**Kick-off: protective-gas box furnace, 15 a year**

Toolrooms and small hardening shops want to anneal, temper and braze without scale. They need an electric, front-loaded batch furnace that works under nitrogen, argon or non-flammable forming gas.

**Work.** A charge is 80 kg, up to 250 × 650 × 200 mm. It reaches 850 °C within four hours and is even to ±10 °C after the soak. The shop runs one charge a day, loaded in the morning and taken out cool the next. Before heating starts, oxygen must be below 0.1 %, within 45 minutes.

**Must fit.**
- The customers' stacker has a blade 140 mm wide, 25 mm thick and 1,300 mm long, which lifts to 1,200 mm.
- Supply is 400 V, three phases and neutral, fused at 63 A.
- Gas comes at 2 bar, cooling water at 3 bar.

**Size.** Shut, at most 1,900 wide, 2,500 deep and 2,000 mm high. Nothing may rise above 2,500 mm in use. It weighs at most 1,500 kg and is set down by crane.

**Safety.** The door and side walls stay below 70 °C. With the door open, heating and any moving parts inside must be dead until someone resets it. Emergency stop and main switch sit 600 to 1,700 mm above the floor.

**Money and shop.** Works cost is to be 40,000 euros. We are a furnace builder with a sheet-metal and welding shop. No single tool may cost more than 3,000 euros, and only one of our welders is qualified for gas-tight seams.

The designer's answer:

**Where the gas-tight wall goes**

I rate the hot parts for 950 °C and 100 kg, so that overshoot and a heavy fixture don't eat the margin. The first question is what holds the gas. A sealed casing with the lining inside it looks cheap, but fibre holds air and moisture, and the heaters would sit in the process gas. I put a separate steel vessel inside the lining and heat it from outside.

Flushing alone would take 5.3 changes of gas to bring 21 % oxygen down to 0.1 %. The vessel holds about 210 l free, so that is 1,100 l per charge, with doubt about dead corners. A 6 m³/h vane pump reaches 1 mbar in about 15 minutes, which leaves 0.02 % oxygen, and refilling at 30 l/min takes 7 more. So the vessel must bear vacuum, though only cold.

That decides its shape. A flat-sided box only 350 wide in 5 mm sheet would see 0.5 × 0.1 × (350/5)² = 245 N/mm², above the proof stress of stainless 310. A round shell of 250 radius sees 0.1 × 250/5 = 5 N/mm², and buckles only at about 2 N/mm² from outside, twenty times the vacuum's 0.1. I take a horizontal retort, Ø500 inside, with a 5 mm wall and a dished rear end.

The retort is fixed at its front and grows about 20 mm rearward and 4.5 mm in radius. Its rear tubes pass the lining in 15 mm of soft packing. Four piers are cast to the hot radius. Cold, it rests on the rear pair only, and the 6 mm front plate yields as the retort grows, tilts and comes to lie on all four.

**Getting 80 kg in on a blade**

Sliding a loaded tray over hot-worn steel invites galling. The stacker's blade sets the tray down on two rails instead, 170 apart and 40 high, which leaves 15 mm beside and below the blade. The retort's axis lies at 1,100, so the tray's underside is at 1,010, within the stacker's lift. Rails, shelf and five ribs stand in a round basket of 420 bore. At 950 °C stainless 310 creeps 1 % in 1,000 hours at about 6 N/mm², so I keep stresses near 3.

**Even heat needs moving gas**

Tempering happens where radiation is weak, so I need a fan. On the rear head it would travel with the growing retort and crowd the heaters and tubes. In the door it sits at the fixed, cool end and comes out forwards. The price is a heavier door with water and a cable on it. The fan draws gas through the load and returns it through the 38 mm gap between basket and retort. Its shaft runs in two 6206 bearings and two PTFE lip seals inside a water jacket, driven by a 0.75 kW flange motor. Left to run down, the fan could still turn as the door opens, so the motor has a spring brake of 10 Nm that drops in when its current goes. It needs 0.014 kgm² × 147/s / 10 Nm = 0.2 s, and relay, contactor and brake take about 0.2 s more to drop.

**A door that swings, seals and stays cool**

A 280 mm insulating plug keeps heat off the door. On a side hinge 655 from the axis, its far tip swings about 45 mm sideways on the way out, so a cylinder would need that much gap. A conical plug in a conical neck needs only 7 to 11. The plug's fibre is shut in a welded can and vented through the door, so that the pump never has to dry it.

For the seal, an uncooled graphite ring would want some 10 N/mm² on a 10 mm face, about 260 kN. A 10 mm silicone cord in an 8 mm groove closes by hand, but has to stay below 200 °C, so the flange gets a water-cooled collar. Five swinging clamps press the door. 5 Nm on an M12 knob gives 5/(0.2 × 0.012) = 2.1 kN a clamp, against 2.8 kN on the whole door when the 50 mbar safety valve opens. The squeezed cord adds about 2.8 N/mm, or 7.4 kN, so the five clamps' 10.4 kN only just reach. Its force has to be measured, and a softer cord taken if it is higher. The screw stands 56 mm from its post, so the post carries 117 Nm. If its shoulder lifts, the 13 mm thread relief sees about 560 N/mm², pull included. Mild steel would bend there, so posts are 42CrMo4, good for about 750 quenched and tempered. The door hangs in a swing frame on two pivots and tilts 3° either way to find its seat.

**Heating and cooling down**

Charge and hot steel come to about 220 kg: 220 × 0.6 × 830/3,600 = 30 kWh. I choose 27 kW, which leaves most of the four hours for lining and losses and draws 42 A a phase with the motors. Nine coils of 3 mm FeCrAl wire, six beside the retort and three under it, run three in series per phase at about 3.5 W/cm². They hang on ceramic tubes and pull out at the rear.

The lining is 240 mm of fibre board at the sides and 200 at roof and ends, in two nested boxes with staggered joints. Under 30 mm firebrick, the floor has a hard 6 mm facing and 90 mm of board in a microporous grade.

Such walls pass only about 4 kW, far too little to cool a charge overnight. A blower therefore drives 600 m³/h between lining and retort, and a roof flap lets it out. Warmed by 200 K, that air carries 0.2 × 1 × 200 = 40 kW.

**Building fifteen a year for the money**

The cost aim settles the materials. Stainless 310 goes to the hot parts. The collar, fan housing and their water pipes are 304, and door, frame and casing are mild steel. The tool limit rules out pressed shells. The neck, the rear head and the plug's can are spun over simple formers, and the shell is rolled. Sheet is laser-cut and folded, frames are sawn tube, and boards are sawn and routed. Only the small heater ceramics are pressed, in simple dies. Gas-tight TIG seams are kept to the retort, collar, plug and fan housing, so one welder has about three weeks for each set; his hours are still to be added up.

I buy motors, blower, pump, actuator, valves, instruments, switchgear, bearings, seals and the bellows in the plug.

The stand is welded first and takes pump and blower. The casing frame drops into its legs, then come floor, bricks, boards and heaters. The retort, leak-tested and bolted to the front plate, slides in from the front. Basket, door with fan, swing frame and clamps follow, then panels, flap, cabinet and the gas and vacuum parts at the rear.

**Against the brief**

- Charge: met. The tray is 300 × 760 outside, with 250 mm of height over a 250 wide load. Under such a load of 100 kg, 650 long, a 4 mm floor would see about 7.2 N/mm², too much for 950 °C, so it is 6 mm thick: 7.2 × (4/6)² = 3.2 N/mm².
- 850 °C in four hours, ±10 °C, and cool by next morning: to be tested.
- Oxygen below 0.1 % in 45 minutes: 0.02 % in about 22 by calculation, to be tested.
- Stacker: met, with 15 mm beside and under the blade, the tray at 1,010 and its far end 1,168 behind the flange's face.
- Supplies: met, at 42 A of 63. The gas line and both water circuits are laid out for 2 and 3 bar. Argon and forming gas take the same line; argon flows at 0.84 of the flowmeter's nitrogen scale.
- Size: met, at about 1,710 × 2,260 × 1,770. The open flap reaches 2,116.
- Mass: estimated at 1,200 kg dry, to be weighed. Four lifting ears take the crane's slings and are to be proof-loaded.
- Surfaces below 70 °C: I estimate 56 °C on the door, to be tested. The side walls, 240 mm of board and a vented gap, have yet to be calculated. The floor sheet under the air duct may reach 65.
- Door open means dead: met for the heating, not yet shown for the fan. A tongue switch drops heaters and motors until reset, but only as the door moves, with the five clamps already undone. The brake stops the fan within about 0.4 s. Until the far handle has travelled some 200 mm, the plug leaves less than 40 mm above and below it, too little for a hand. The door weighs about 80 kg at that handle, so getting there in 0.4 s would take a pull of 80 × 2 × 0.2/0.4² = 200 N, which an arm can give, and the blades then lie as little as 110 mm behind the flange's face. The stop has to be timed; if a hand can be quicker, the switch must lock the door until the fan stands.
- Controls: met, stop at 848 and main switch at 747.
- 40,000 euros and the tool limit: not costed; parts, hours, formers and dies need prices before release.

Some weak spots stay open. At the neck's weld, thermal bending is about 230 N/mm² by estimate. That is over the proof stress but under twice it, so the seam should set at the first heat and stay elastic afterwards; that must be worked out with its hot proof stress and daily cycles. Water must run whenever the furnace is hot, and vacuum is for the cold retort only. The flow switches just cut the heating, so I must ask the buyer whether his water outlasts a power cut; if not, he needs a standby supply. Water shut in a hot collar or fan housing could burst it as steam, so each circuit has a safety valve that opens at 4 bar and is to be piped to a drain. The collar's is rated for 50 kW, more than all the heaters give. The fan housing's hot end takes in at most about 0.0085 m² × 127 kW/m² = 1.1 kW, or 2 kg of steam an hour, and its valve passes 10. At 4.4 bar the collar's 6 mm back sees 0.5 × 0.44 × (150/6)² = 138 N/mm², close to the proof stress of warm 304. It leans on the front plate, whose share isn't worked out; if that is too little, an 8 mm back would see 77. A hot retort could cave in under vacuum, so a second contact of the temperature limiter keeps pump and vacuum valve off until the heating room is below 100 °C. With the blower on, the air there may be warmed by only 200 K for the retort's 830. The retort is then at 20 + 80 × 830/200 = 350 °C at most, too cool to creep.

design.py (build123d, millimetres) builds the pieces and their assembly, and ends with product, the parts list, where each made piece names the folder of its shop programs. Its other words: bodies: what moves as one, the first standing still; joins: how the copies of a body hold; joints: a tree, each at 0 in the pose drawn; stops: copies that meet at the end of a range; followers: pushed along until they touch; order: each copy with the way it comes from, and how far; show: about six seconds of the product at work; carries: the load of its use; yearly: how many are made in a year; spec: the ratings, loads, sizes and flows of such a product; drives: what moves each axis; tools: tool points with their payload; harnesses: wires and cables with their ends, holds and runs, cut to length. Part 1 of 9:

FILE: design.py
"""Horizontal gas-tight retort furnace, 950 C, 27 kW, with a circulation fan in its door."""
import math
from functools import cache

from build123d import *


X, Y, Z = Vector(1, 0, 0), Vector(0, 1, 0), Vector(0, 0, 1)
CUT = Mode.SUBTRACT
UP = (Align.CENTER, Align.CENTER, Align.MIN)
SIDES = (-1, 1)
G12, G12_PITCH = 20.955, 1.814  # G1/2 pipe thread
G14, G14_PITCH = 13.16, 1.337  # G1/4 pipe thread
PITCH = {4: 0.7, 5: 0.8, 6: 1, 8: 1.25, 10: 1.5, 12: 1.75, 16: 2, 24: 3, G14: G14_PITCH, G12: G12_PITCH}
TAP_DRILL = {4: 3.3, 5: 4.2, 6: 5, 8: 6.8, 10: 8.5, 12: 10.2, 16: 14, G14: 11.8, G12: 19.1}
VENT_D, VENT_Z = 3, 20  # lets the air out of a tube that is welded shut
RIVET_HOLE, RIVET_THREAD_L, RIVET_NUT_L, RIVET_HEAD = {5: 7, 6: 9}, {5: 5.5, 6: 6.5}, 14.5, 0.5  # blind rivet nuts, by thread
WELD_NUT = {5: (10, 4), 10: (17, 8), 12: (19, 10)}  # DIN 929: flats, height
STUD_COLLAR, STUD_PLAY = {10: (13, 4), 12: (15.5, 4.5)}, 1.5  # ISO 13918 PD: the weld's collar, across and high; its play in a hole
WELD_GAP, WELD_LAND = 0.2, 8  # a tube or ring in the hole that it is welded into; the room beside a seam
WASHER_T = {8: 2, 10: 2, 12: 2.5, 16: 3}  # ISO 7089
LARGE_WASHER_T = {8: 2, 10: 2.5, 12: 3}  # ISO 7093
HEAVY_WASHER_T = 4  # DIN 7349, M10: it bridges the hole that clears a stud's collar

# Stand
WIDTH, DEPTH = 1300, 1750
LEG, LEG_WALL, LEG_TOP = 80, 4, 635
LEG_X, LEG_YS = (WIDTH - LEG) / 2, (LEG / 2, DEPTH - LEG / 2)
FOOT, FOOT_T = 100, 5
RAIL, RAIL_WALL, RAIL_Z = 50, 3, 222
RAIL_TOP = RAIL_Z + RAIL / 2
MID_RAIL_Y = 510
TRAY_RAIL_XS = (118, 515)
TRAY_X0, TRAY_X1, TRAY_T = 93, 583, 3
TRAY_TOP = RAIL_TOP + TRAY_T
TRAY_NOTCH_W, TRAY_NOTCH_L, TRAY_SCREW_X, TRAY_SCREW_Y = 16, 70, 350, 82
SET_BOLT_ZS, SET_BOLT_STAND = (545, 605), 14

# Casing
POST, FRAME_WALL, BAR = 60, 3, 40
PLATE_W, PLATE_T, PLATE_LAP = 1316, 6, 22  # the plate runs on past the frame to carry the hinges
POST_X = WIDTH / 2 - LEG_WALL - POST / 2
POST_YS = (PLATE_T + POST / 2, DEPTH - PLATE_T - POST / 2)
POST_FOOT = LEG_TOP + 5
SPIGOT, SPIGOT_L, SPIGOT_FOOT, SPIGOT_HOLE = 50, 200, 505, 26  # they stand 130 deep in the legs, with 7 or more of play all round
SPIGOT_SHIFT = (POST - SPIGOT) / 2 - FRAME_WALL  # each lies in the inboard corner of its post
INNER_X, OUTER_X = POST_X - POST / 2, POST_X + POST / 2
SILL_Y0, SILL_L = PLATE_T + POST, DEPTH - 2 * (PLATE_T + POST)
BACK_Y = DEPTH - PLATE_T
CASE_Z0, CASE_Z1, FRAME_TOP = 650, 1650, 1648
FLOOR_T, SKIN, SKIN_FOLD = 3, 1.5, 26
FLOOR_TOP, ROOF_Z = CASE_Z0 + FLOOR_T, FRAME_TOP - BAR
STATION_YS = (480, 905, 1330)  # ribs of the frame
STRAP_W, STRAP_T, STRAP_KNEE, STRAP_LEAN = 130, 6, 1672, 28
STRAP_EAR, STRAP_TIP_W, STRAP_EYE, STRAP_EYE_AT, STRAP_TAPER_AT, STRAP_BEND, STRAP_CORNER = 112, 104, 48, 60, 20, 9, 20
STRAP_YS = (10 + STRAP_W / 2, DEPTH - 10 - STRAP_W / 2)
PLATE_STUD_ZS = (690, 1150, 1610)
STAY_X, STAY_W, STAY_T = 130, 60, 8
CLEAT_W, CLEAT_T, CLEAT_L, CLEAT_STAND, CLEAT_Z, CLEAT_PITCH = 20, 5, 170, 100, 980, 50
REST_PAD_L, REST_PAD_W, FLOOR_INSET, FLOOR_GLAND_Y = 46, 20, 2, 1640
SIDE_SCREW_ZS, REAR_SCREW_ZS, ROOF_SCREW_X, ROOF_SCREW_PITCH = (750, 1100, 1440), (720, 1150, 1580), INNER_X + 17, 460
SLOT_L, SLOT_W, SLOT_PITCH = 60, 6, 30  # vents of the panels
SIDE_SLOTS, SIDE_SLOT_ROWS, REAR_SLOTS, REAR_SLOT_ROW, HATCH_SLOTS, HATCH_SLOT_ROW = 24, (140, 740), 32, 900, 10, 150
HATCH_X, HATCH_ZS, HATCH_LAP, HATCH_T, HATCH_GAP = 350, (740, 1420), 30, 2, 1  # the opening clears every heater and probe
HATCH_SCREW_X, HATCH_SCREW_ZS = 30, (760, 1080, 1400)

# Lining and heaters
BOARD, SIDE_BOARD, FLOOR_BOARD, HEARTH_BOARD, HEARTH_FACING = 100, 120, 40, 50, 6
JOINT_PACKING = 12  # blanket of 25, squeezed into the joints of the hot layer; it swells as the boards shrink
BRICK_L, BRICK_W, BRICK_H, BRICK_ROWS = 230, 114, 30, 10
AIR_ROWS, AIR_CHANNEL_X, AIR_CHANNEL_W, AIR_CHANNEL_H, AIR_HOLE, AIR_HOLE_PITCH = (0, 1, 6, 8), -220, 174, 30, 25, (110, 50)
LINER_W, LINER_L, LINER_H, LINER_T, LINER_INSET, LINER_GROWTH = 170, 1016, 28, 1, 8, 10  # it grows both ways from its inlet
LINER_LUG, LINER_LUG_PLAY, LINER_INLET_L = (60, 15, 2), 0.5, 120
NOZZLE_D, NOZZLE_PLAY, AIR_THROAT_WALL, AIR_THROAT_R = 32, 0.4, 20, 12
LINING_X = INNER_X - 1
HOT_LAYER_X, ROOM_X = LINING_X - SIDE_BOARD, LINING_X - 2 * SIDE_BOARD
ROOM_Y0, ROOM_L = PLATE_T + BAR + 2 * BOARD, BRICK_ROWS * BRICK_W
ROOM_Y1 = ROOM_Y0 + ROOM_L
LINING_BACK = ROOM_Y1 + 2 * BOARD
BED_Z, HOT_BOARD_L = FLOOR_TOP + FLOOR_BOARD, ROOM_L - 2 * JOINT_PACKING
HEARTH_Z, ROOM_TOP = BED_Z + HEARTH_BOARD + HEARTH_FACING + BRICK_H, ROOF_Z - 2 * BOARD
REST_YS = (ROOM_Y0 + 2.5 * BRICK_W, ROOM_Y0 + 7.5 * BRICK_W)
WIRE, COIL_R, COIL_PITCH, COIL_TURNS = 3, 18, 14, 70  # 1.97 ohm hot, with its leads; three in series take 9 kW at 230 V
COIL_L, COIL_Y, COIL_RUN_OUT, WIRE_BEND = COIL_PITCH * COIL_TURNS, 310, 7, 4.5
LEAD_OUT_D, LEAD_OUT_L, LEAD_SOCKET, LEAD_SOCKET_L = 8, 254, 3.1, 15  # seven times the wire's section, so that it stays cool in the wall
LEAD_END = ROOM_Y1 - COIL_Y + LEAD_SOCKET_L - 1
COIL_RISE = math.atan(COIL_PITCH / (2 * math.pi * COIL_R))
LEADS = ((0, 0), (COIL_R, COIL_RUN_OUT * math.cos(COIL_RISE)))
TUBE_SEAT, HEATER_PLUG_D = 34.5, 58
LEAD_HOLE, PLUG_SPIGOT_D, PLUG_SPIGOT_L, BUSH_COLLAR_D, BUSH_COLLAR_T = LEAD_OUT_D + 0.4, 21, 25, 68, 15
ANCHOR_HOLE, PACKING = 6.5, 15  # soft fibre lies between the boards and whatever grows with the retort
SIDE_ANCHOR_ZS, ROOF_ANCHOR_X, WALL_PROBE_Z, HEATER_BLOCK_Z, BLOCK_SCREW_X = (925, 1330), 180, 1370, 950, 18
HEATER_TERMINAL_L, BLOCK_POLES, BLOCK_PITCH = 30, 7, 11.5
PIER_X0, PIER_X1, PIER_H, PIER_T = 45, 175, 118, 80
CARRIER_D, CARRIER_L, CARRIER_ROOT_D, CARRIER_ROOT_L, CARRIER_FUNNEL = 66, 54, 48, 50, 12
HEARTH_CARRIER_L, HEARTH_CARRIER_FUNNEL = 50, 8
HEATER_TUBE_PLAY, HEATER_TUBE_GAP, HEATER_TUBE_SLOT = 0.5, 10, (10, 58)  # the gap at its front end lets the tube grow by 6.5
HEATER_TUBE_D = 2 * COIL_R - WIRE - HEATER_TUBE_PLAY
SEAT_LIFT = (TUBE_SEAT - HEATER_TUBE_D + HEATER_TUBE_PLAY) / 2
SIDE_COIL_X, SIDE_COIL_ZS = 305, (950, 1100, 1250)
FLOOR_COIL_XS, FLOOR_COIL_Z = (-230, 0, 230), 807

# Retort and its water-cooled collar
AXIS_Z = 1100
RETORT_R, RETORT_T, RETORT_END, RETORT_GROWTH = 250, 5, 1200, 4.5  # the growth is that of its radius at 950 C
CROWN_R, KNUCKLE_R, HEAD_SKIRT = 510, 51, 20  # DIN 28011
DOOR_R, DOOR_T, DOOR_Y, RIM_CHAMFER = 480, 15, -70, 1
FLANGE_Y, FLANGE_T = DOOR_Y + DOOR_T, 15
MOUTH_R, NECK_L, NECK_T = 300, 220, 6  # the neck is a cone that follows the door's plug at 7 to 11
NECK_Y, NECK_TAPER = FLANGE_Y + NECK_L, (MOUTH_R - RETORT_R) / NECK_L
NECK_WALL = NECK_T * math.hypot(1, NECK_TAPER)
NECK_BEVEL, PLUG_BEVEL = 3, 0.5  # weld preparation
JACKET_R, JACKET_T, RIM_T = 312, 6, 12  # the water comes within 15 of the neck's weld
JACKET_W = -FLANGE_Y - FLANGE_T - JACKET_T
JACKET_Y = -JACKET_T - JACKET_W / 2
JACKET_VALVE_ANGLE, JACKET_PLUG_ANGLES = 181, (236, 305)
SEAL_R, SEAL_CORD, GROOVE_MOUTH, GROOVE_LAND, GROOVE_W, GROOVE_D = 420, 10, 9.2, 0.8, 15.4, 8  # dovetail: 20 % squeeze, 80 % full
RETORT_STUD_R = 430
PORT_OFFSET, EXHAUST_Y, PROBE_Y, LANCE_Y0, LANCE_Y1 = 170, 1785, 1600, 360, 1780
EXHAUST_D, EXHAUST_WALL, EXHAUST_L, PROBE_TUBE_D, PROBE_TUBE_WALL, PROBE_TUBE_L = 28, 2, 450, 21.3, 2.6, 297
PIPE_D, PIPE_WALL, PIPE_BEND, LANCE_WALL = 12, 1, 24, 1.5
LANCE_KNEE_Y, LANCE_SLOPE, LANCE_CLIP_YS, LANCE_TAIL_HOLE, EXHAUST_HOLE = 1214, 60, (385, 800), 26, 48
REAR_TUBES = ((EXHAUST_D, 0), (PROBE_TUBE_D, PORT_OFFSET), (PIPE_D, -PORT_OFFSET))
HEAD_HOLES = [(d + WELD_GAP, rise) for d, rise in REAR_TUBES]
SOCKET_D, SOCKET_L, SOCKET_BORE, G12_DEPTH, G14_DEPTH = 30, 25, 16, 17, 14
EARTH_CLAMP_Y, EARTH_CLAMP_ENTRY = 1625, (18, 9, 0)  # on the gas lance, which the incoming gas keeps cool
GUIDE_R, GUIDE_T, GUIDE_Y, GUIDE_L, GUIDE_EYE = 210, 2, 310, 845, 200
HOOK_T, HOOK_TAIL_L, HOOK_TAIL_H, HOOK_NOSE_L, HOOK_NOSE_H = 6, 40, 32, 22, 12
HOOK_R = GUIDE_R - HOOK_TAIL_H / 2
SHELF_W, SHELF_L, SHELF_T, SHELF_DROP = 320, 800, 6, 136
SHELF_SLOT, SHELF_SLOT_PITCH, SHELF_SLOTS = (100, 24), (140, 80), (2, 10)
SHELF_RIBS, SHELF_RIB_PITCH, SHELF_RIB_T, SHELF_RIB_HOLE, SHELF_RIB_HOLE_PITCH = 5, 160, 4, 30, 60
SKID_T, SKID_RAMP, SKID_INSET, SKID_ANGLES = 6, 25, 20, (235, 305)
BASKET_STOP, LANCE_CLIP_H, SKID_PLAY = (60, 50), 22, 3  # the stop: wide and high
BASKET_PIN_D, BASKET_PIN_L, BASKET_PIN_HEAD, BASKET_PIN_ANGLE, BASKET_PIN_HOLE = 10, 90, (18, 4), 300, 15
BASKET_PIN_Y = LANCE_CLIP_YS[0] + RETORT_T + SKID_PLAY + BASKET_PIN_D / 2
CHARGE_RAIL_X, CHARGE_RAIL_H, CHARGE_RAIL_T = 88, 40, 6  # a stacker's blade of 140 x 25 passes between them
CHARGE_TRAY_W, CHARGE_TRAY_L, CHARGE_TRAY_H, CHARGE_TRAY_T = 300, 760, 35, 6

# Door clamps
CLAMP_ANGLES = (30, 109, 170, 231, 310)
KNOB_TURNS = (5, 45, 10, 3, 32)
CLAMP_POST_R, CLAMP_SCREW_R = 508, 452
CLAMP_REACH = CLAMP_POST_R - CLAMP_SCREW_R
LUG_Y, LUG_H, CLAMP_POST_H = -52, 44, 48
BRIDGE_W, BRIDGE_T, PAD_T, CLAMP_SCREW_L = 34, 20, 6, 70
BRIDGE_BORE, PAD_D, POST_FLATS, POST_STUD_L, POST_TAP_L = 20, 36, 27, 28, 22
LUG_W, LUG_CORNER = 34, 12
WAVE_WASHER_BORE, WAVE_WASHER_D, WAVE_WASHER_T, WAVE_WASHER_H, WAVE_WASHER_ROOM, WAVES = 21, 36, 0.4, 1.2, 0.6, 3  # it presses with 150 N

# Swing frame, hinges and door pivots
ARM, ARM_WALL, ARM_Y, ARM_RISE, ARM_X0 = 60, 4, -110, 538, -23
UPRIGHT_X, CAP_T, GUSSET_T = 550, 3, 5
GUSSET_L, GUSSET_H, GUSSET_TOES, GUSSET_SIDE_LAP, GUSSET_LAPS = 255, 120, (9, 10), 48, (17, 47)
RIB_T, RIB_Y, FRAME_RIB, HINGE_RIB, HINGE_RIB_INSET = 6, -30, (86, 45, 10, 42, 10), (76, 60, 8, 14, 6), 7  # ribs: long, high, toe, top, corner
FRAME_LUG_ROOT, FRAME_LUG_FRONT, FRAME_LUG_BEVEL, FRAME_LUG_HEEL, HINGE_LUG_ROOT, HINGE_LUG_NOSE, HINGE_LUG_FRONT = 44, 40, (14, 18), 30, 55, 28, 32
GUSSET_YS = (ARM_Y - ARM / 2 - GUSSET_T, ARM_Y + ARM / 2)
ARM_L, FRAME_RISE = UPRIGHT_X - ARM / 2 - ARM_X0, ARM_RISE + ARM / 2 - CAP_T
HINGE_X, HINGE_Y, HINGE_ZS = 655, -62, (676, 1578)
HINGE_T, HINGE_GAP, KNUCKLE = 12, 30, 25
HINGE_BAR_W, HINGE_BAR_T, HINGE_BAR_L = 25, 20, 990
HINGE_HOLE, HINGE_STUD_L, HINGE_PLAIN_L, HINGE_TAP_L, COLLAR_D, COLLAR_FLATS, COLLAR_FLAT_H = 16.2, 35, 8, 18, 34, 30, 10
BUSH_SEAT, BUSH_SEAT_L, BOSS_D, BOSS_BORE = 26, 18, 36, 21
PIVOT_HOLE, PIVOT_FLATS, PIVOT_HEAD_H, PIVOT_PLAIN_L, PIVOT_NUT_H, PIVOT_RING_T, PIVOT_JOURNAL_L = 24.2, 36, 15, 50, 12, 5, 27
PIVOT_SHOULDER = -ARM - PIVOT_NUT_H - PIVOT_RING_T
FRAME_LUG_EDGE = [(UPRIGHT_X + ARM / 2 - HINGE_X, ARM_Y - HINGE_Y - FRAME_LUG_ROOT / 2), (KNUCKLE - FRAME_LUG_BEVEL[0], -FRAME_LUG_FRONT)]  # the front one
BRACKET_W, BRACKET_RISE, BRACKET_T, PIVOT_PLATE_T, BOSS_H = 134, 425, 8, 10, 43
BRACKET_LEGS = (70, 50)
BOSS_RISE = BRACKET_RISE + PIVOT_PLATE_T + BOSS_H
PIVOT_PLATE_W, PIVOT_BOLT_X, JOURNAL, DOOR_TILT = 66, 53, 19.96, 3  # at full tilt, plug and impeller pass the neck with 4 to spare
HANDLE_X, HANDLE_L, HANDLE_W, HANDLE_H, HANDLE_T, HANDLE_PITCH = 305, 204, 27, 56, 18, 179
HANDLE_BOSS_D, HANDLE_BOSS_H, HANDLE_SEAT = 28, 14, 14
SLING_TAP_L = 16  # M8 for an eye bolt in the top of the door
DOOR_SCREW_R, DOOR_SCREW_TAP_L = 375, 7
SWITCH_ANGLE, SWITCH_R, SWITCH_TRAVEL = 135, 496, 4
TONGUE_T, TONGUE_W, TONGUE_L, TONGUE_PITCH, TONGUE_PLAY = 2, 12, 22, 26, 2
TONGUE_HOLE, TONGUE_PLATE = 15, (26, 52, 4)  # the tongue is set on the hung door, by up to 5 each way
STRIKER, STRIKER_INSET, RATING_PLATE, RATING_PLATE_RISE = (52, 54, 4), 11, (106, 66, 1), 304
PIVOT_SLOT, ARM_SLEEVE_D, ARM_SLEEVE_BORE = (19, 11), 35, 25
PIVOT_STOP_W, PIVOT_STOP_T, PIVOT_STOP_L, PIVOT_STOP_R, PIVOT_STOP_KNEES = 40, 17, 88, 7, ((52, 61), (44, 59))

# Circulation fan; heights from the door's face, outward positive
ADAPTER_D, ADAPTER_H, RECESS_D, NOSE_D, NOSE_L = 196, 40, 130.12, 110, 180
NOSE_SPIGOT_L, NOSE_WAIST, NOSE_SLEEVE_D, NOSE_SLEEVE_WALL, NOSE_SEAT_L, CHANNEL_LID_T = 15, 76, 104, 2, 6, 4
WATER_WAY_D, WATER_WAY_R, DIP_TUBE_D, DIP_TUBE_L, DIP_TUBE_SEAT = 9.1, 43.5, 9, 155, 10
COOLING_SEAT, COOLING_FIT, COOLING_GAP, COOLING_L, COOLING_END = 50, 0.06, 0.2, 51, 5 - NOSE_L  # the cooling bush
SNAP_RING_W, SNAP_RING_T, SNAP_RING_GAP, SNAP_GROOVE_D, SNAP_GROOVE_W = 2.3, 1.5, 6, 51.2, 1.6  # SB 50
FAN_BEARING_ZS, FAN_SEAL_ZS = (-54, -98), (-112, -124)  # two 6206 and two lip seals
SEAL_SLEEVE_Z, SEAL_SLEEVE_L, SEAL_SLEEVE_TAPER, THROAT_D = -130, 30, (1.5, 7), 37
JAW_HUB_D, JAW_HUB_L, JAW_GAP, JAW_PLAY, JAWS, SPIDER_BORE, SPIDER_RING_D = 40, 17, 16, 2, 3, 18, 22  # jaw coupling, size 19
NUT_WELL_D, NUT_WELL_L, COLLAR_WELL_D, COLLAR_WELL_L = 25, 12, 16, 5  # round the studs
HUB_Z, HUB_L, IMPELLER_D, BLADE_H, BLADES = -312, 40, 296, 66, 6
IMPELLER_Z = HUB_Z - HUB_L / 2
PLUG_R0, PLUG_R1, PLUG_L, PLUG_T, PLUG_CORNER, PLUG_CROWN = 293, 225, 280, 2, 20, 800  # the cone clears the neck as the door swings
WELL_D, WELL_WALL, WELL_FLOOR_T, PLUG_VENT_D, PLUG_VENT_AT = 114.3, 2, 3, 6, (120, -30)
WATER_PORT_Z, WATER_BORE, PORT_SEAT_D = 20, 8, 25
O_GROOVE_D0, O_GROOVE_D1, O_GROOVE_DEPTH = 120, 130, 3.1  # in the door, under the fan housing
SHAFT_TUBE_D, SHAFT_TUBE_WALL, SHAFT_WAY_L = 35, 1.5, PLUG_L + DOOR_T - NOSE_L - 4
BELLOWS_D, BELLOWS_L, BELLOWS_FOLDS, BELLOWS_PITCH = 48, 54, 8, 4  # takes the 3 by which the hot can outgrows the well
SHAFT_TUBE_L = SHAFT_WAY_L - BELLOWS_L
HEAT_HOLE_D, HEAT_HOLE_ZS = 10, (-200, -220, -240, -260)  # cross holes keep the heat from the bearings
HUB_BORE, KEY_W, KEY_L, KEY_FLOOR, KEY_ROOF = 22, 6, 25, 7.5, 13.8  # DIN 6885
HUB_D, IMPELLER_DISC_D, IMPELLER_T, BLADE_T, BLADE_ROOT_H, BLADE_KNEE_R = 50, 150, 4, 3, 38, 95
BEARING_BORE, BEARING_D, BEARING_W, INNER_ABUTMENT, OUTER_ABUTMENT, SHAFT_HEAD_D = 30, 62, 16, 38, 55, 36  # 6206
MOTOR_CIRCLE = 165  # IEC 80 B5

# Cooling air: blower, flue and flap
BLOWER_PLATE_T, BLOWER_PLATE_W, BLOWER_PLATE_TOP_W, BLOWER_PLATE_KNEE, BLOWER_PLATE_TOP = 6, 344, 216, -80, 100
BLOWER_X, BLOWER_Y, BLOWER_Z = -350, MID_RAIL_Y + RAIL / 2 + BLOWER_PLATE_T, 410
BLOWER_EYE, BLOWER_NOTCH, BLOWER_NOTCH_X, BLOWER_HOLES, BLOWER_FOOT_XS = 142, (60, 68), -66, ((88, 80), (112, -40)), (-158, -132, 132, 158)
SCROLL_W, OUTLET_X0, OUTLET_X1 = 134, 107, 207
GASKET_T, GASKET_GAP = 8, 7
AIR_X, AIR_Y = BLOWER_X + (OUTLET_X0 + OUTLET_X1) / 2, BLOWER_Y + SCROLL_W / 2
AIR_W, AIR_L = OUTLET_X1 - OUTLET_X0 - 4, SCROLL_W - 4
AIR_BEARER_Y = 720  # carries the floor behind the blower's opening
FLUE_Y, FLUE_W, FLUE_L, FLUE_WALL = 695, 130, 244, 35
FLAP_W, FLAP_L, FLAP_H, FLAP_T, FLUE_FRAME_T, FLUE_SEAT_T = 256, 370, 48, 3, 8, 30
FLUE_FRAME_Z = FRAME_TOP + SKIN
FLAP_Z = FLUE_FRAME_Z + FLUE_FRAME_T + FLUE_SEAT_T
ROD_D, ROD_Y, ROD_Z, ROD_X0, ROD_X1, FLAP_SWING = 10, 920, 1706, -712, 132, 90
ROD_BEARING_X, ROD_BEARING_BORE, ROD_FLAT, ROD_FLAT_L = 116, 10.3, 4, 27.5
FLAP_HUB, FLAP_HUB_BORE, FLAP_PIN_D, FLAP_PAD_CHAMFER = 25, 10.1, 3, 2
FLUE_FRAME_FRONT, FLUE_FRAME_BACK, FLUE_SCREW_X, ROD_BEARING_W, ROD_BEARING_TOP, ROD_BEARING_T = 228, 22, 40, 36, 16, 8
STIFFENER_L, STIFFENER_W, STIFFENER_H, STIFFENER_T, STIFFENER_DROP = 330, 34, 30, 3, 100
ACTUATOR_BRACKET_W, ACTUATOR_BRACKET_T, ACTUATOR_BRACKET_FOOT, ACTUATOR_BRACKET_KNEE, ACTUATOR_BRACKET_REACH, ROD_LAND = 70, 3, 178, 31, 46, 14
ACTUATOR_X, TORQUE_ARM_T = -OUTER_X - SKIN - ACTUATOR_BRACKET_T, 4

# Water, gas and vacuum
PIPE_X, ELBOW_H, UNION_SEAT, WATER_OUT = 540, 22, 9, (150, 110, 609)
RETURN_Z, RETURN_KNEE_X, PIPE_CLAMP_ZS, PIPE_CLAMP_SCREW_X = 698, 370, (820, 1480), -14
PUMP_X, PUMP_Y, PUMP_H, PUMP_FOOT_T = 488, 372, 82, 5
JUNCTION_X, JUNCTION_Y, JUNCTION_W, JUNCTION_L, JUNCTION_H, JUNCTION_T = 166, 414, 110, 200, 58, 3
JUNCTION_PITCH, JUNCTION_BLOCK_W = 8, 18
MANIFOLD_L, MANIFOLD_W, MANIFOLD_BORE, MANIFOLD_PORT_X, MANIFOLD_SCREW_AT = 200, 50, 14, 62, (30, 16)
MANIFOLD_X, MANIFOLD_Z = 515, 880  # below the exhaust tube, so that condensate runs on to the vent valve
FLOWMETER_X, FLOWMETER_Z, FLOWMETER_L, FLOWMETER_AXIS = -470, 1040, 160, 22
NIPPLE_L, NIPPLE_THREAD_L, NIPPLE_BORE = 46, 13, 8
INLET_BLOCK_L, INLET_PORT_X, INLET_BORE, INLET_BORE_L, INLET_SCREW_HOLE = 120, 35, 11, 100, 7.5
TRAP_X, TRAP_Z, TRAP_D, TRAP_H, TRAP_STAND, TRAP_TAIL, TRAP_INLET_Z = 570, 1250, 90, 110, 60, 42, 60
CONDUIT_D, CONDUIT_WALL, CONDUIT_GRIP, CLIP_STAND, TALL_CLIP_STAND, CLIP_FOOT = 25, 1.5, 0.2, 20, 35, 21
CONDUIT_BEND, CONDUIT_TURN, ELBOW_COLLAR, CORRUGATED_D, COUPLING_D = 16, 45, 3, 16, 29.6
CLIP_FOOT_T, PIPE_CLAMP_H = 3.5, 35
CLIP_STUD_L, STUD_FLANGE_D, STUD_FLANGE_T = 12, 6.5, 1
P_CLIP_W, P_CLIP_T, P_CLIP_LINER, P_CLIP_REACH = 12, 0.8, 1.5, {4: 11, 8: 12.5, 16: 16, 18: 17}  # by bore: from the axis to the screw

# Cabinet; its own origin is the lower front corner of its back
CAB_X, CAB_Y, CAB_Z = -720, 40, 530
CAB_W, CAB_L, CAB_H, CAB_T, CAB_LIP = 300, 940, 1000, 2, 25
CAB_BODY, CAB_DOOR_H, CAB_PIVOT, CAB_DOOR_GAP = 279, 16, 8, 1.6
CAB_RIM, CAB_GASKET_W, CAB_GASKET_T = 14, 14, 8  # the rim squeezes the gasket by 31 %
CAB_SLEEVE_D, CAB_SLEEVE_L, CAB_SLEEVE_BORE, CAB_COLLAR_D, CAB_COLLAR_T = 8, 6.8, 5.2, 13, 1.2
EAR_PLATE_L, EAR_PLATE_T = 60, 3
STANDOFF_YS, STANDOFF_ZS, STANDOFF_L = (105, STATION_YS[1]), (812, 1510), -CAB_X - OUTER_X - STRAP_T
STANDOFF_D, STANDOFF_BORE, STANDOFF_PAD_H, STANDOFF_PAD_GAP, STANDOFF_NUT_HOLE = 30, 11, 36, 3, 21
PANEL_X, LAMP_PITCH, METER_PITCH = -867, 60, 66
AMMETER_Z, PROGRAMMER_Z, TIMER_X, TIMER_Z, LIMITER_X, LIMITER_Z, LABEL_ZS = 1405, 1284, -911, 1154, -797, 1141, (1346, 1202)
LAMP_Z, STOP_BUTTON_Z, ISOLATOR_Z, DATA_PORT_Z = 1050, 848, 747, 597
FILTER_FAN_Z, ROOF_VENT_AT, ROOF_VENT_CUT, ROOF_VENT_SCREW_Y = 700, (-110, 740), (120, 260), 150
LOCK_Y, LOCK_Z = CAB_Y + CAB_L - 48, CAB_Z + CAB_H / 2
MOUNT_X, MOUNT_Y, MOUNT_W, MOUNT_H, MOUNT_T = CAB_X - 16, CAB_Y + 480, 700, 920, 3
DIN_Y, DIN_L, DIN_ZS, DUCT_ZS = CAB_Y + 500, 600, (1345, 1125, 905, 680), (1455, 1230, 1030, 780)
DUCT_W, DUCT_H, DUCT_WALL, DUCT_PITCH, DUCT_SLOT = 40, 60, 2, 25, 18
DUCT_BEAD = [(DUCT_W / 2 - 1.7, DUCT_H - 2.5), (DUCT_W / 2 - 1.2, DUCT_H - 2.5), (DUCT_W / 2 - 1.2, DUCT_H)]  # the cover snaps under it
UPRIGHT_Y, UPRIGHT_Z, UPRIGHT_L = DIN_Y - DIN_L / 2 - DUCT_W / 2 - 1, 1105, 750  # the upright duct
ISOLATOR_H, ISOLATOR_PITCH, ISOLATOR_ENTRY, PILOT_DEPTH, TRANSFORMER_EYE, EARTH_COLLAR = 70, 18, 42, 42, 49, 3
MOUNT_STAND, MOUNT_SHOULDER_D, MOUNT_THREAD_L, MOUNT_EDGE, DIN_SCREW_PITCH = CAB_X - CAB_T - MOUNT_X, 24, 16, 14, 285
POWER_PITCH, CONTROL_PITCH = 12.2, 5.2
EARTH_LUG_T, TOOTHED_WASHER_T = 1, 0.7

# Instruments: width, height, depth, and rows of terminals (poles, pitch, place)
AMMETER_CASE = (48, 48, 55, ((2, 20, (0, 0)),))
PROGRAMMER_CASE = (192, 96, 100, ((2, 7.5, (20, 21)), (9, 5, (0, -29)), (4, 5, (-60, -29))))
TIMER_CASE = (72, 72, 80, ((5, 7.5, (0, -24)),))
LIMITER_CASE = (48, 96, 80, ((2, 7.5, (-10, 39)), (5, 5, (-8, -36)), (2, 5, (-8, 14))))


def place(origin, z=Z, x=None):
    """A frame at origin with its z and x axes along the given ways."""
    z = Vector(z)
    return Location(Plane(origin, x_dir=x if x is not None else Z.cross(z) if abs(z.normalized().Z) < 0.999 else X, z_dir=z))


def front(x, y, z):
    """A frame that faces the operator: z toward him, y up."""
    return place((x, y, z), -Y)


def on_axis(y, angle=0, r=0):
    """A frame that faces the operator on a circle round the retort's axis, x pointing outward."""
    return front(0, y, AXIS_Z) * Rot(0, 0, angle) * Pos(r, 0, 0)


def radial(angle):
    """A frame on the collar's rim, z pointing outward and x to the rear."""
    return on_axis(JACKET_Y, angle, DOOR_R) * Rot(0, 90, 0)


FLIP = Rot(180, 0, 0)

# Places of the stand
LEGS = [place((s * LEG_X, y, FOOT_T), Z, X * -s) for s in SIDES for y in LEG_YS]
END_RAILS = [place((LEG / 2 - LEG_X, y, RAIL_Z), X) for y in LEG_YS]
MID_RAIL = place((RAIL / 2 - LEG_X, MID_RAIL_Y, RAIL_Z), X)
TRAY_RAILS = [place((x, LEG_YS[0] + RAIL / 2, RAIL_Z), Y) for x in TRAY_RAIL_XS]
WELD_NUTS = [leg * place((LEG / 2, 0, z - FOOT_T), X) for leg in LEGS for z in SET_BOLT_ZS]
TRAY = Pos(TRAY_X0, LEG_YS[0] - RAIL / 2, RAIL_TOP)
TRAY_SCREWS = [Pos(x, y, TRAY_TOP) for xs, y in ((TRAY_RAIL_XS, TRAY_SCREW_Y), ((TRAY_SCREW_X, TRAY_RAIL_XS[1]), MID_RAIL_Y)) for x in xs]
PUMP = Pos(PUMP_X, PUMP_Y, TRAY_TOP)
PUMP_BOLTS = [PUMP * Pos(x, s * 72, PUMP_FOOT_T) for x in (-152, -80, -8) for s in SIDES]
JUNCTION = Pos(JUNCTION_X, JUNCTION_Y, TRAY_TOP)
JUNCTION_SCREWS = [JUNCTION * Pos(12, y, JUNCTION_T) for y in (-70, 40)]

# Places of the casing
POSTS = [Pos(s * POST_X, y, POST_FOOT) for s in SIDES for y in POST_YS]
SPIGOTS = [place((s * (POST_X - SPIGOT_SHIFT), y - k * SPIGOT_SHIFT, SPIGOT_FOOT), Z, X * -s) for s in SIDES for k, y in zip(SIDES, POST_YS)]
REST_PADS = [Pos(s * POST_X, (DEPTH + k * (SILL_L - REST_PAD_W)) / 2, LEG_TOP) for s in SIDES for k in SIDES]
TOP_RAILS = [place((s * POST_X, DEPTH / 2 + s * SILL_L / 2, ROOF_Z + BAR / 2), Y * -s) for s in SIDES]
RIBS = [place((s * POST_X, y, FLOOR_TOP + POST), Z, X * -s) for s in SIDES for y in STATION_YS]
ROOF_BEARERS = [place((-INNER_X, y, ROOF_Z + BAR / 2), X) for y in STATION_YS]
CROSS_RAILS = [place((-INNER_X, y, z + BAR / 2), X) for y in (PLATE_T + BAR / 2, BACK_Y - BAR / 2) for z in (FLOOR_TOP, ROOF_Z)]
CROSS_RAILS += [place((-INNER_X, LINING_BACK + STAY_T + BAR / 2, ROOF_Z + BAR / 2), X)]
FLOOR = Pos(0, DEPTH / 2, CASE_Z0)
FLOOR_BEARERS = [place((-POST_X, y, CASE_Z0 - BAR / 2), X) for y in (*STATION_YS, AIR_BEARER_Y, REST_YS[1])]  # the last lies under the rear piers
STAYS = [place((s * STAY_X, LINING_BACK, FLOOR_TOP), Y) for s in SIDES]
CLEAT_BRIDGE = place((-STAY_X - (STAY_W - CLEAT_W) / 2, LINING_BACK + STAY_T, CLEAT_Z), Y)
FLOOR_GLANDS = [(d, place((s * STAY_X, FLOOR_GLAND_Y, CASE_Z0), -Z)) for d, s in ((40, 1), (20, -1))]
FRONT_PLATE = on_axis(PLATE_T)
PLATE_STUDS = [front(s * POST_X, PLATE_T, z) for s in SIDES for z in PLATE_STUD_ZS]
SIDE_PANELS = {s: place((s * OUTER_X, DEPTH / 2, CASE_Z0), X * s) for s in SIDES}
SIDE_SCREWS = [place((s * (OUTER_X + SKIN), y, z), X * s) for s in SIDES for y in STATION_YS for z in SIDE_SCREW_ZS]
REAR_PANEL = place((0, BACK_Y, CASE_Z0), Y)
REAR_SCREWS = [place((s * POST_X, BACK_Y + SKIN, z), Y) for s in SIDES for z in REAR_SCREW_ZS]
HATCHES = [REAR_PANEL * Pos(0, 0, SKIN), REAR_PANEL * Pos(0, 0, SKIN + HATCH_T) * Rot(0, 180, 0)]
HATCH_HOLES = [(HATCH_X + HATCH_LAP / 2, z) for z in HATCH_SCREW_ZS] + [(HATCH_SCREW_X, z + k * HATCH_LAP / 2) for k, z in zip(SIDES, HATCH_ZS)]
HATCH_SCREWS = [place((s * x, BACK_Y + SKIN + HATCH_T, z), Y) for s in SIDES for x, z in HATCH_HOLES]
ROOF_PANEL = Pos(0, 0, FRAME_TOP)
ROOF_SCREWS = [Pos(s * ROOF_SCREW_X, DEPTH / 2 + (k - 1.5) * ROOF_SCREW_PITCH, FRAME_TOP + SKIN) for s in SIDES for k in range(4)]
STANDOFFS = [place((-OUTER_X - STRAP_T, y, z), -X) for y in STANDOFF_YS for z in STANDOFF_ZS]
SIDE_ANCHORS = [place((s * ROOM_X, y, z), X * -s) for s in SIDES for y in STATION_YS for z in SIDE_ANCHOR_ZS]
ROOF_ANCHORS = [place((s * ROOF_ANCHOR_X, y, ROOM_TOP), -Z) for y in STATION_YS for s in SIDES]
WALL_SOCKETS = [place((s * STAY_X, LINING_BACK + STAY_T, WALL_PROBE_Z), Y, -Z) for s in SIDES]
PROBE_SOCKETS = [*WALL_SOCKETS, place((0, PROBE_Y - SOCKET_L, AXIS_Z + PORT_OFFSET), Y)]
HEATER_BLOCK = place((STAY_X, LINING_BACK + STAY_T, HEATER_BLOCK_Z), Y)
BLOCK_SCREWS = [HEATER_BLOCK * Pos(s * BLOCK_SCREW_X, 0, 4) for s in SIDES]
HEATERS = [place((x, COIL_Y, z), Y) for x, z in [(s * SIDE_COIL_X, z) for s in SIDES for z in SIDE_COIL_ZS] + [(x, FLOOR_COIL_Z) for x in FLOOR_COIL_XS]]
CARRIERS = [at * Pos(0, SEAT_LIFT, ROOM_Y0 - COIL_Y) for at in HEATERS]
WALL_CARRIERS, HEARTH_CARRIERS = CARRIERS[:-len(FLOOR_COIL_XS)], CARRIERS[-len(FLOOR_COIL_XS):]
LEAD_OUTS = [at * Pos(*lead, ROOM_Y1 - COIL_Y) for at in HEATERS for lead in LEADS]
HEATER_TERMINALS = [at * Pos(0, 0, LEAD_OUT_L - HEATER_TERMINAL_L / 2) for at in LEAD_OUTS]
BRICKS = {(i, k): Pos(i * BRICK_L, ROOM_Y0 + (k + 0.5) * BRICK_W, HEARTH_Z - BRICK_H) for i in (-1, 0, 1) for k in range(BRICK_ROWS)}
AIR_BRICKS = [(-1, k) for k in AIR_ROWS]
PLAIN_BRICKS = [key for key in BRICKS if key not in AIR_BRICKS]
HEARTH = Pos(0, ROOM_Y0 + ROOM_L / 2, FLOOR_TOP)
AIR_THROAT, LINER = Pos(AIR_X, AIR_Y, FLOOR_TOP), Pos(AIR_CHANNEL_X, ROOM_Y0 + LINER_INSET + LINER_L / 2, BED_Z)
AIR_THROAT_W, AIR_THROAT_L = AIR_W + 4, AIR_L + 4
LINER_LUGS = [place((AIR_X, AIR_Y + s * (AIR_THROAT_L / 2 - LINER_LUG_PLAY), BED_Z - LINER_LUG[1] / 2), Y * -s) for s in SIDES]
AIR_HOLES = [BRICKS[key] * at for key in AIR_BRICKS for at in GridLocations(*AIR_HOLE_PITCH, 2, 2).local_locations]  # under the bricks
NOZZLE_L = HEARTH_BOARD + HEARTH_FACING - AIR_CHANNEL_H

# Places of the retort and door
RETORT_STUDS = [on_axis(0, a, RETORT_STUD_R) * FLIP for a in range(0, 360, 60)]
EARTH_CLAMP = front(0, EARTH_CLAMP_Y, AXIS_Z - PORT_OFFSET)
EARTH_CLAMP_SCREWS = [EARTH_CLAMP * place((-4, s * 15, 0), -X) for s in SIDES]
SHELF = Pos(0, GUIDE_Y + GUIDE_L / 2, AXIS_Z - SHELF_DROP)
CHARGE_TRAY = SHELF * Pos(0, 0, SHELF_T + CHARGE_RAIL_H)
GUIDE_PIN_HOLE = on_axis(BASKET_PIN_Y, BASKET_PIN_ANGLE, GUIDE_R + GUIDE_T / 2) * Rot(0, 90, 0)
BASKET_PIN = Pos(GUIDE_PIN_HOLE.position.X, BASKET_PIN_Y, AXIS_Z - SHELF_DROP + SHELF_T)
DOOR = on_axis(DOOR_Y)
DOOR_SCREWS = [on_axis(DOOR_Y, a, DOOR_SCREW_R) for a in range(0, 360, 60)]
HANDLES = [DOOR * Pos(s * HANDLE_X, 0, HANDLE_BOSS_H) for s in SIDES]
HANDLE_SCREWS = [at * Pos(0, s * HANDLE_PITCH / 2, HANDLE_SEAT) for at in HANDLES for s in SIDES]
SLING_POINT = place((0, DOOR_R, -DOOR_T / 2), Y)
CLAMPS = [on_axis(LUG_Y, a, CLAMP_POST_R) for a in CLAMP_ANGLES]
PADS = [on_axis(DOOR_Y, a, CLAMP_SCREW_R) for a in CLAMP_ANGLES]
PIVOTS = [place((0, ARM_Y, AXIS_Z), Z * s, X * s) for s in SIDES]
PIVOT_BOLTS = [p * Pos(s * PIVOT_BOLT_X, 0, BRACKET_RISE + PIVOT_PLATE_T) for p in PIVOTS for s in SIDES]
HINGES = [Pos(HINGE_X, HINGE_Y, z) for z in HINGE_ZS]
THRUST_BEARINGS = [at * Pos(0, 0, HINGE_GAP - 3) * FLIP for at in HINGES] + [at * Pos(0, 0, BOSS_RISE + 3) for at in PIVOTS]
ARMS = [place((ARM_X0, ARM_Y, AXIS_Z + s * ARM_RISE), X) for s in SIDES]
MOTOR = DOOR * Pos(0, 0, ADAPTER_H) * FLIP
MOTOR_STUDS = [on_axis(DOOR_Y, a, MOTOR_CIRCLE / 2) for a in range(45, 360, 90)]
JAW_HUBS = [DOOR * Pos(0, 0, JAW_HUB_L) * FLIP, DOOR * Pos(0, 0, -JAW_GAP - JAW_HUB_L)]  # on the motor and on the fan shaft
ADAPTER_PORTS = [DOOR * place((0, s * (ADAPTER_D / 2 - 1), WATER_PORT_Z), Y * s, X) for s in SIDES]
SWITCH = on_axis(0, SWITCH_ANGLE, SWITCH_R)
SWITCH_SCREWS = [SWITCH * Pos(8, s * 27, 4) for s in SIDES]
STRIKER_PLATE, TONGUE = SWITCH * Pos(-STRIKER_INSET, 0, -DOOR_Y), SWITCH * Pos(0, 0, -DOOR_Y) * FLIP
TONGUE_SCREWS = [TONGUE * Pos(0, s * TONGUE_PITCH / 2, TONGUE_T) for s in SIDES]

# Places of the services
BLOWER = front(BLOWER_X, BLOWER_Y, BLOWER_Z)
BLOWER_BOLTS = [BLOWER * Pos(s * x, y, BLOWER_PLATE_T) for x, y in BLOWER_HOLES for s in SIDES]
BLOWER_FEET = [BLOWER * Pos(x, RAIL_Z - BLOWER_Z, 0) * FLIP for x in BLOWER_FOOT_XS]
FLUE_FRAME = Pos(0, FLUE_Y, FLUE_FRAME_Z)
FLUE_SCREWS = [Pos(s * FLUE_SCREW_X, y, FLUE_FRAME_Z + FLUE_FRAME_T) for y in STATION_YS[:2] for s in SIDES]
FLAP_HUBS = [Pos(s * (ROD_BEARING_X - 4.5 - FLAP_HUB / 2), ROD_Y, ROD_Z) for s in SIDES]
ACTUATOR = place((ACTUATOR_X, ROD_Y, ROD_Z), -X)
ROD_SCREW = place((0, ROD_FLAT + 20, 42), Y)
ACTUATOR_SCREWS = [place((ACTUATOR_X - stand, STATION_YS[1], z), -X) for stand, z in ((0, 1550), (TORQUE_ARM_T, 1582))]
WATER_PIPE = [(12, JACKET_Y, AXIS_Z + DOOR_R + ELBOW_H), (PIPE_X, JACKET_Y, AXIS_Z + DOOR_R + ELBOW_H), (PIPE_X, JACKET_Y, RETURN_Z),
              (RETURN_KNEE_X, JACKET_Y, RETURN_Z), (WATER_OUT[0], JACKET_Y, WATER_OUT[2]), WATER_OUT]
PIPE_SLOPE = Vector(WATER_PIPE[4]) - Vector(WATER_PIPE[3])
PIPE_UNIONS = [place(WATER_PIPE[2], Z, -X), place(WATER_PIPE[4], Y, -PIPE_SLOPE)]
PIPE_CLAMPS = [front(PIPE_X, 0, z) for z in PIPE_CLAMP_ZS]
PIPE_CLAMPS += [place(Vector(WATER_PIPE[3]) + PIPE_SLOPE * 0.55 - Y * JACKET_Y, -Y, PIPE_SLOPE.cross(Y))]
PIPE_CLAMP_HOLES = [at * Pos(PIPE_CLAMP_SCREW_X, 0, 0) for at in PIPE_CLAMPS]
HOSE_ELBOW = radial(270) * Rot(0, 0, 35)
FLOW_SWITCH, FLOW_SWITCH_L = place(WATER_OUT, Y) * Pos(0, 0, 24), 70
HOSE_END, HOSE_END_WAY = Vector(545, 205, 305), Vector(0.85, 0.15, -0.5).normalized()
ARM_CONDUIT, ARM_CONDUIT_L = place((68, ARM_Y - ARM / 2 - CLIP_STAND, AXIS_Z - ARM_RISE), X), 436
FLOOR_CONDUIT, FLOOR_CONDUIT_L = place((-448, 24, CASE_Z0 - CLIP_STAND), X), 780
RAIL_CONDUIT, RAIL_CONDUIT_L = place((-480, MID_RAIL_Y - 15, RAIL_TOP + TALL_CLIP_STAND), X), 596
JUNCTION_BLOCK = Pos(JUNCTION_X - 2, RAIL_CONDUIT.position.Y - 2, RAIL_CONDUIT.position.Z)
JUNCTION_GLANDS = [(20, JUNCTION_BLOCK * place((JUNCTION_W / 2 + 2, 0, 0), X))]
CONDUIT_ELBOW = ARM_CONDUIT * Pos(0, 0, ARM_CONDUIT_L)

ELBOW_EXIT = Pos(0, -CONDUIT_BEND, ELBOW_COLLAR) * Rot(CONDUIT_TURN, 0, 0) * Pos(0, CONDUIT_BEND, 0)
CONDUIT_ENDS = [ARM_CONDUIT * FLIP, FLOOR_CONDUIT * FLIP, FLOOR_CONDUIT * Pos(0, 0, FLOOR_CONDUIT_L), RAIL_CONDUIT * FLIP]
ARM_CLIPS = [place((x, ARM_Y - ARM / 2, AXIS_Z - ARM_RISE), -Y, -X) for x in (112, 460)]
FLOOR_CLIPS = [place((x, FLOOR_CONDUIT.position.Y, CASE_Z0), -Z, -X) for x in (-350, 270)]
RAIL_CLIPS = [Pos(x, RAIL_CONDUIT.position.Y, RAIL_TOP) for x in (-400, 55)]
CLIP_SCREWS = [at * Pos(0, CLIP_FOOT, CLIP_FOOT_T) for at in ARM_CLIPS + RAIL_CLIPS]
CLIP_STUDS = [at * Pos(0, CLIP_FOOT, 0) for at in FLOOR_CLIPS]
TIE_MOUNTS = [front(-616, 0, 1554), place((490, 1660, CASE_Z0), -Z, Y), place((510, BACK_Y + SKIN, 730), Y, Z),
              place((-LEG_X - RAIL / 2, 800, RAIL_Z), -X, Y), place((-LEG_X, 1300, RAIL_TOP - RAIL), -Z, Y), front(-360, LEG_YS[1] - RAIL / 2, RAIL_Z),
              place((12 - LEG_X, LEG, 430), Y, -3 * X - 2 * Z)]


def under_bearer(number, x, way):
    return place((x, STATION_YS[number - 1], CASE_Z0 - BAR), -Z, way)


P_CLIPS = {  # name: bore, and the places of the screws with x along the cable
    "Tail clip": (4, [place((s * STAY_X + 15, LINING_BACK + STAY_T, 1200), Y, X) for s in SIDES]),
    "Feed clip": (8, [CLEAT_BRIDGE * Pos(0, k * CLEAT_PITCH, CLEAT_STAND) for k in (0, 1, -1)]),
    "Cable clip": (8, [under_bearer(1, x, X) for x in (-440, -80)] + [place((-STAY_X + 14, LINING_BACK + STAY_T, 1000), Y, -Z)]),
    "Twin clip": (16, [under_bearer(2, -440, X + Y), under_bearer(3, -80, X + Y)]),
    "Hose clip": (18, [under_bearer(k, 520, Y) for k in (2, 3)]),
}
P_CLIP_SCREWS = {name: [at * Pos(0, 0, 2 * P_CLIP_T) for at in places] for name, (bore, places) in P_CLIPS.items()}
BEARER_CLIP_SCREWS = P_CLIP_SCREWS["Cable clip"][:2] + P_CLIP_SCREWS["Twin clip"] + P_CLIP_SCREWS["Hose clip"]
CLEAT_SCREWS = P_CLIP_SCREWS["Tail clip"] + P_CLIP_SCREWS["Feed clip"] + P_CLIP_SCREWS["Cable clip"][2:]
EXHAUST_PORT = place((0, EXHAUST_Y, AXIS_Z), Y, X)
MANIFOLD = Pos(MANIFOLD_X, BACK_Y + SKIN + MANIFOLD_W / 2, MANIFOLD_Z)
MANIFOLD_SCREWS = [MANIFOLD * place((s * MANIFOLD_SCREW_AT[0], MANIFOLD_W / 2, MANIFOLD_SCREW_AT[1]), Y) for s in SIDES]
EXHAUST_UNION, VACUUM_VALVE, RELIEF = (MANIFOLD * Pos(k * MANIFOLD_PORT_X, 0, MANIFOLD_W / 2) for k in (-1, 0, 1))
PRESSURE_SWITCH = MANIFOLD * place((MANIFOLD_PORT_X, MANIFOLD_W / 2, 0), Y)
VENT_NIPPLE = MANIFOLD * place((-MANIFOLD_PORT_X, 0, -MANIFOLD_W / 2), -Z)
VENT_VALVE = place(VENT_NIPPLE.position - Z * 35.5, Y, -Z)
MANIFOLD_PLUGS = [MANIFOLD * place((s * MANIFOLD_L / 2, 0, 0), X * s) for s in SIDES]
MANIFOLD_PORTS = [(G14, G14_DEPTH, MANIFOLD.inverse() * PRESSURE_SWITCH),
                  *[(G12, G12_DEPTH, MANIFOLD.inverse() * at) for at in (RELIEF, VENT_NIPPLE, EXHAUST_UNION, VACUUM_VALVE, *MANIFOLD_PLUGS)]]
FLOWMETER = place((FLOWMETER_X, BACK_Y + SKIN, FLOWMETER_Z), Y)
FLOWMETER_SCREWS = [FLOWMETER * Pos(0, s * 30, -SKIN) * FLIP for s in SIDES]
GAS_VALVE, FLOWMETER_OUTLET = (FLOWMETER * place((0, s * FLOWMETER_L / 2, FLOWMETER_AXIS), Y * s) for s in SIDES)
SHUTOFF_VALVE = GAS_VALVE * Pos(0, 0, 54)
INLET_BLOCK = Pos(FLOWMETER_X, MANIFOLD.position.Y, FLOWMETER_OUTLET.position.Z + NIPPLE_L - 2 * NIPPLE_THREAD_L + MANIFOLD_W / 2)
INLET_SCREWS = [INLET_BLOCK * place((s * MANIFOLD_SCREW_AT[0], MANIFOLD_W / 2, -MANIFOLD_SCREW_AT[1]), Y) for s in SIDES]
GAUGE, SAFETY_VALVE = (INLET_BLOCK * Pos(s * INLET_PORT_X, 0, MANIFOLD_W / 2) * Rot(0, 0, 180) for s in SIDES)
INLET_FEED, INLET_TAIL = INLET_BLOCK * place((0, FLOWMETER_AXIS - MANIFOLD_W / 2, -MANIFOLD_W / 2), -Z), INLET_BLOCK * place((INLET_BLOCK_L / 2, 0, 0), X)
INLET_PORTS = [(G12, G12_DEPTH, INLET_BLOCK.inverse() * SAFETY_VALVE), *[(G14, G14_DEPTH, INLET_BLOCK.inverse() * at) for at in (GAUGE, INLET_FEED, INLET_TAIL)]]
TRAP = Pos(TRAP_X, BACK_Y + SKIN + TRAP_STAND, TRAP_Z)
TRAP_PORTS = [place((-TRAP_D / 2, 0, TRAP_INLET_Z), -X), FLIP]
TRAP_SCREWS = [TRAP * front(0, -TRAP_STAND - SKIN, z) for z in (25, 85)]

# Places of the cabinet
CABINET = Pos(CAB_X, CAB_Y, CAB_Z)
CAB_DOOR = place((CAB_X - CAB_W, CAB_Y + CAB_L / 2, CAB_Z + CAB_H / 2), X)
CAB_HINGES = [place((CAB_X - CAB_W + CAB_PIVOT, CAB_Y + CAB_PIVOT, CAB_Z + CAB_H * (1 + s) / 2), Z * s) for s in SIDES]
CAB_DOOR_EDGES = [at * Pos(0, 0, -CAB_T - CAB_DOOR_GAP) for at in CAB_HINGES]
LOCK = place((CAB_X - CAB_W, LOCK_Y, LOCK_Z), -X)
AMMETERS = [front(PANEL_X + i * METER_PITCH, CAB_Y, AMMETER_Z) for i in (-1, 0, 1)]
PROGRAMMER, TIMER, LIMITER = front(PANEL_X, CAB_Y, PROGRAMMER_Z), front(TIMER_X, CAB_Y, TIMER_Z), front(LIMITER_X, CAB_Y, LIMITER_Z)
LABELS = [front(PANEL_X, CAB_Y, LABEL_ZS[0]), *[front(x, CAB_Y, LABEL_ZS[1]) for x in (TIMER_X, LIMITER_X)]]
RED_LAMPS = [front(PANEL_X + i * LAMP_PITCH, CAB_Y, LAMP_Z) for i in (-1, 0, 1)]
GREEN_LAMPS = [at * Pos(0, -LAMP_PITCH, 0) for at in RED_LAMPS[1:]]
RESET, RESET_TRAVEL = GREEN_LAMPS[0] * Pos(0, -LAMP_PITCH, 0), 3
SELECTOR = RED_LAMPS[0] * Pos(0, -LAMP_PITCH, 0)
STOP_BUTTON, ISOLATOR, DATA_PORT = (front(PANEL_X, CAB_Y, z) for z in (STOP_BUTTON_Z, ISOLATOR_Z, DATA_PORT_Z))
ON_LEGEND = Pos(0, 0, 1)
FILTER_FAN = place((PANEL_X, CAB_Y + CAB_L, FILTER_FAN_Z), Y)
ROOF_VENT = CABINET * Pos(*ROOF_VENT_AT, CAB_H)
ROOF_VENT_SCREWS = [ROOF_VENT * Pos(0, s * ROOF_VENT_SCREW_Y, -CAB_T) * FLIP for s in SIDES]
FIELD_YS, FIELD_CORES = range(400, 700, 45), (6, 6, 4, 3, 2, 4, 4)
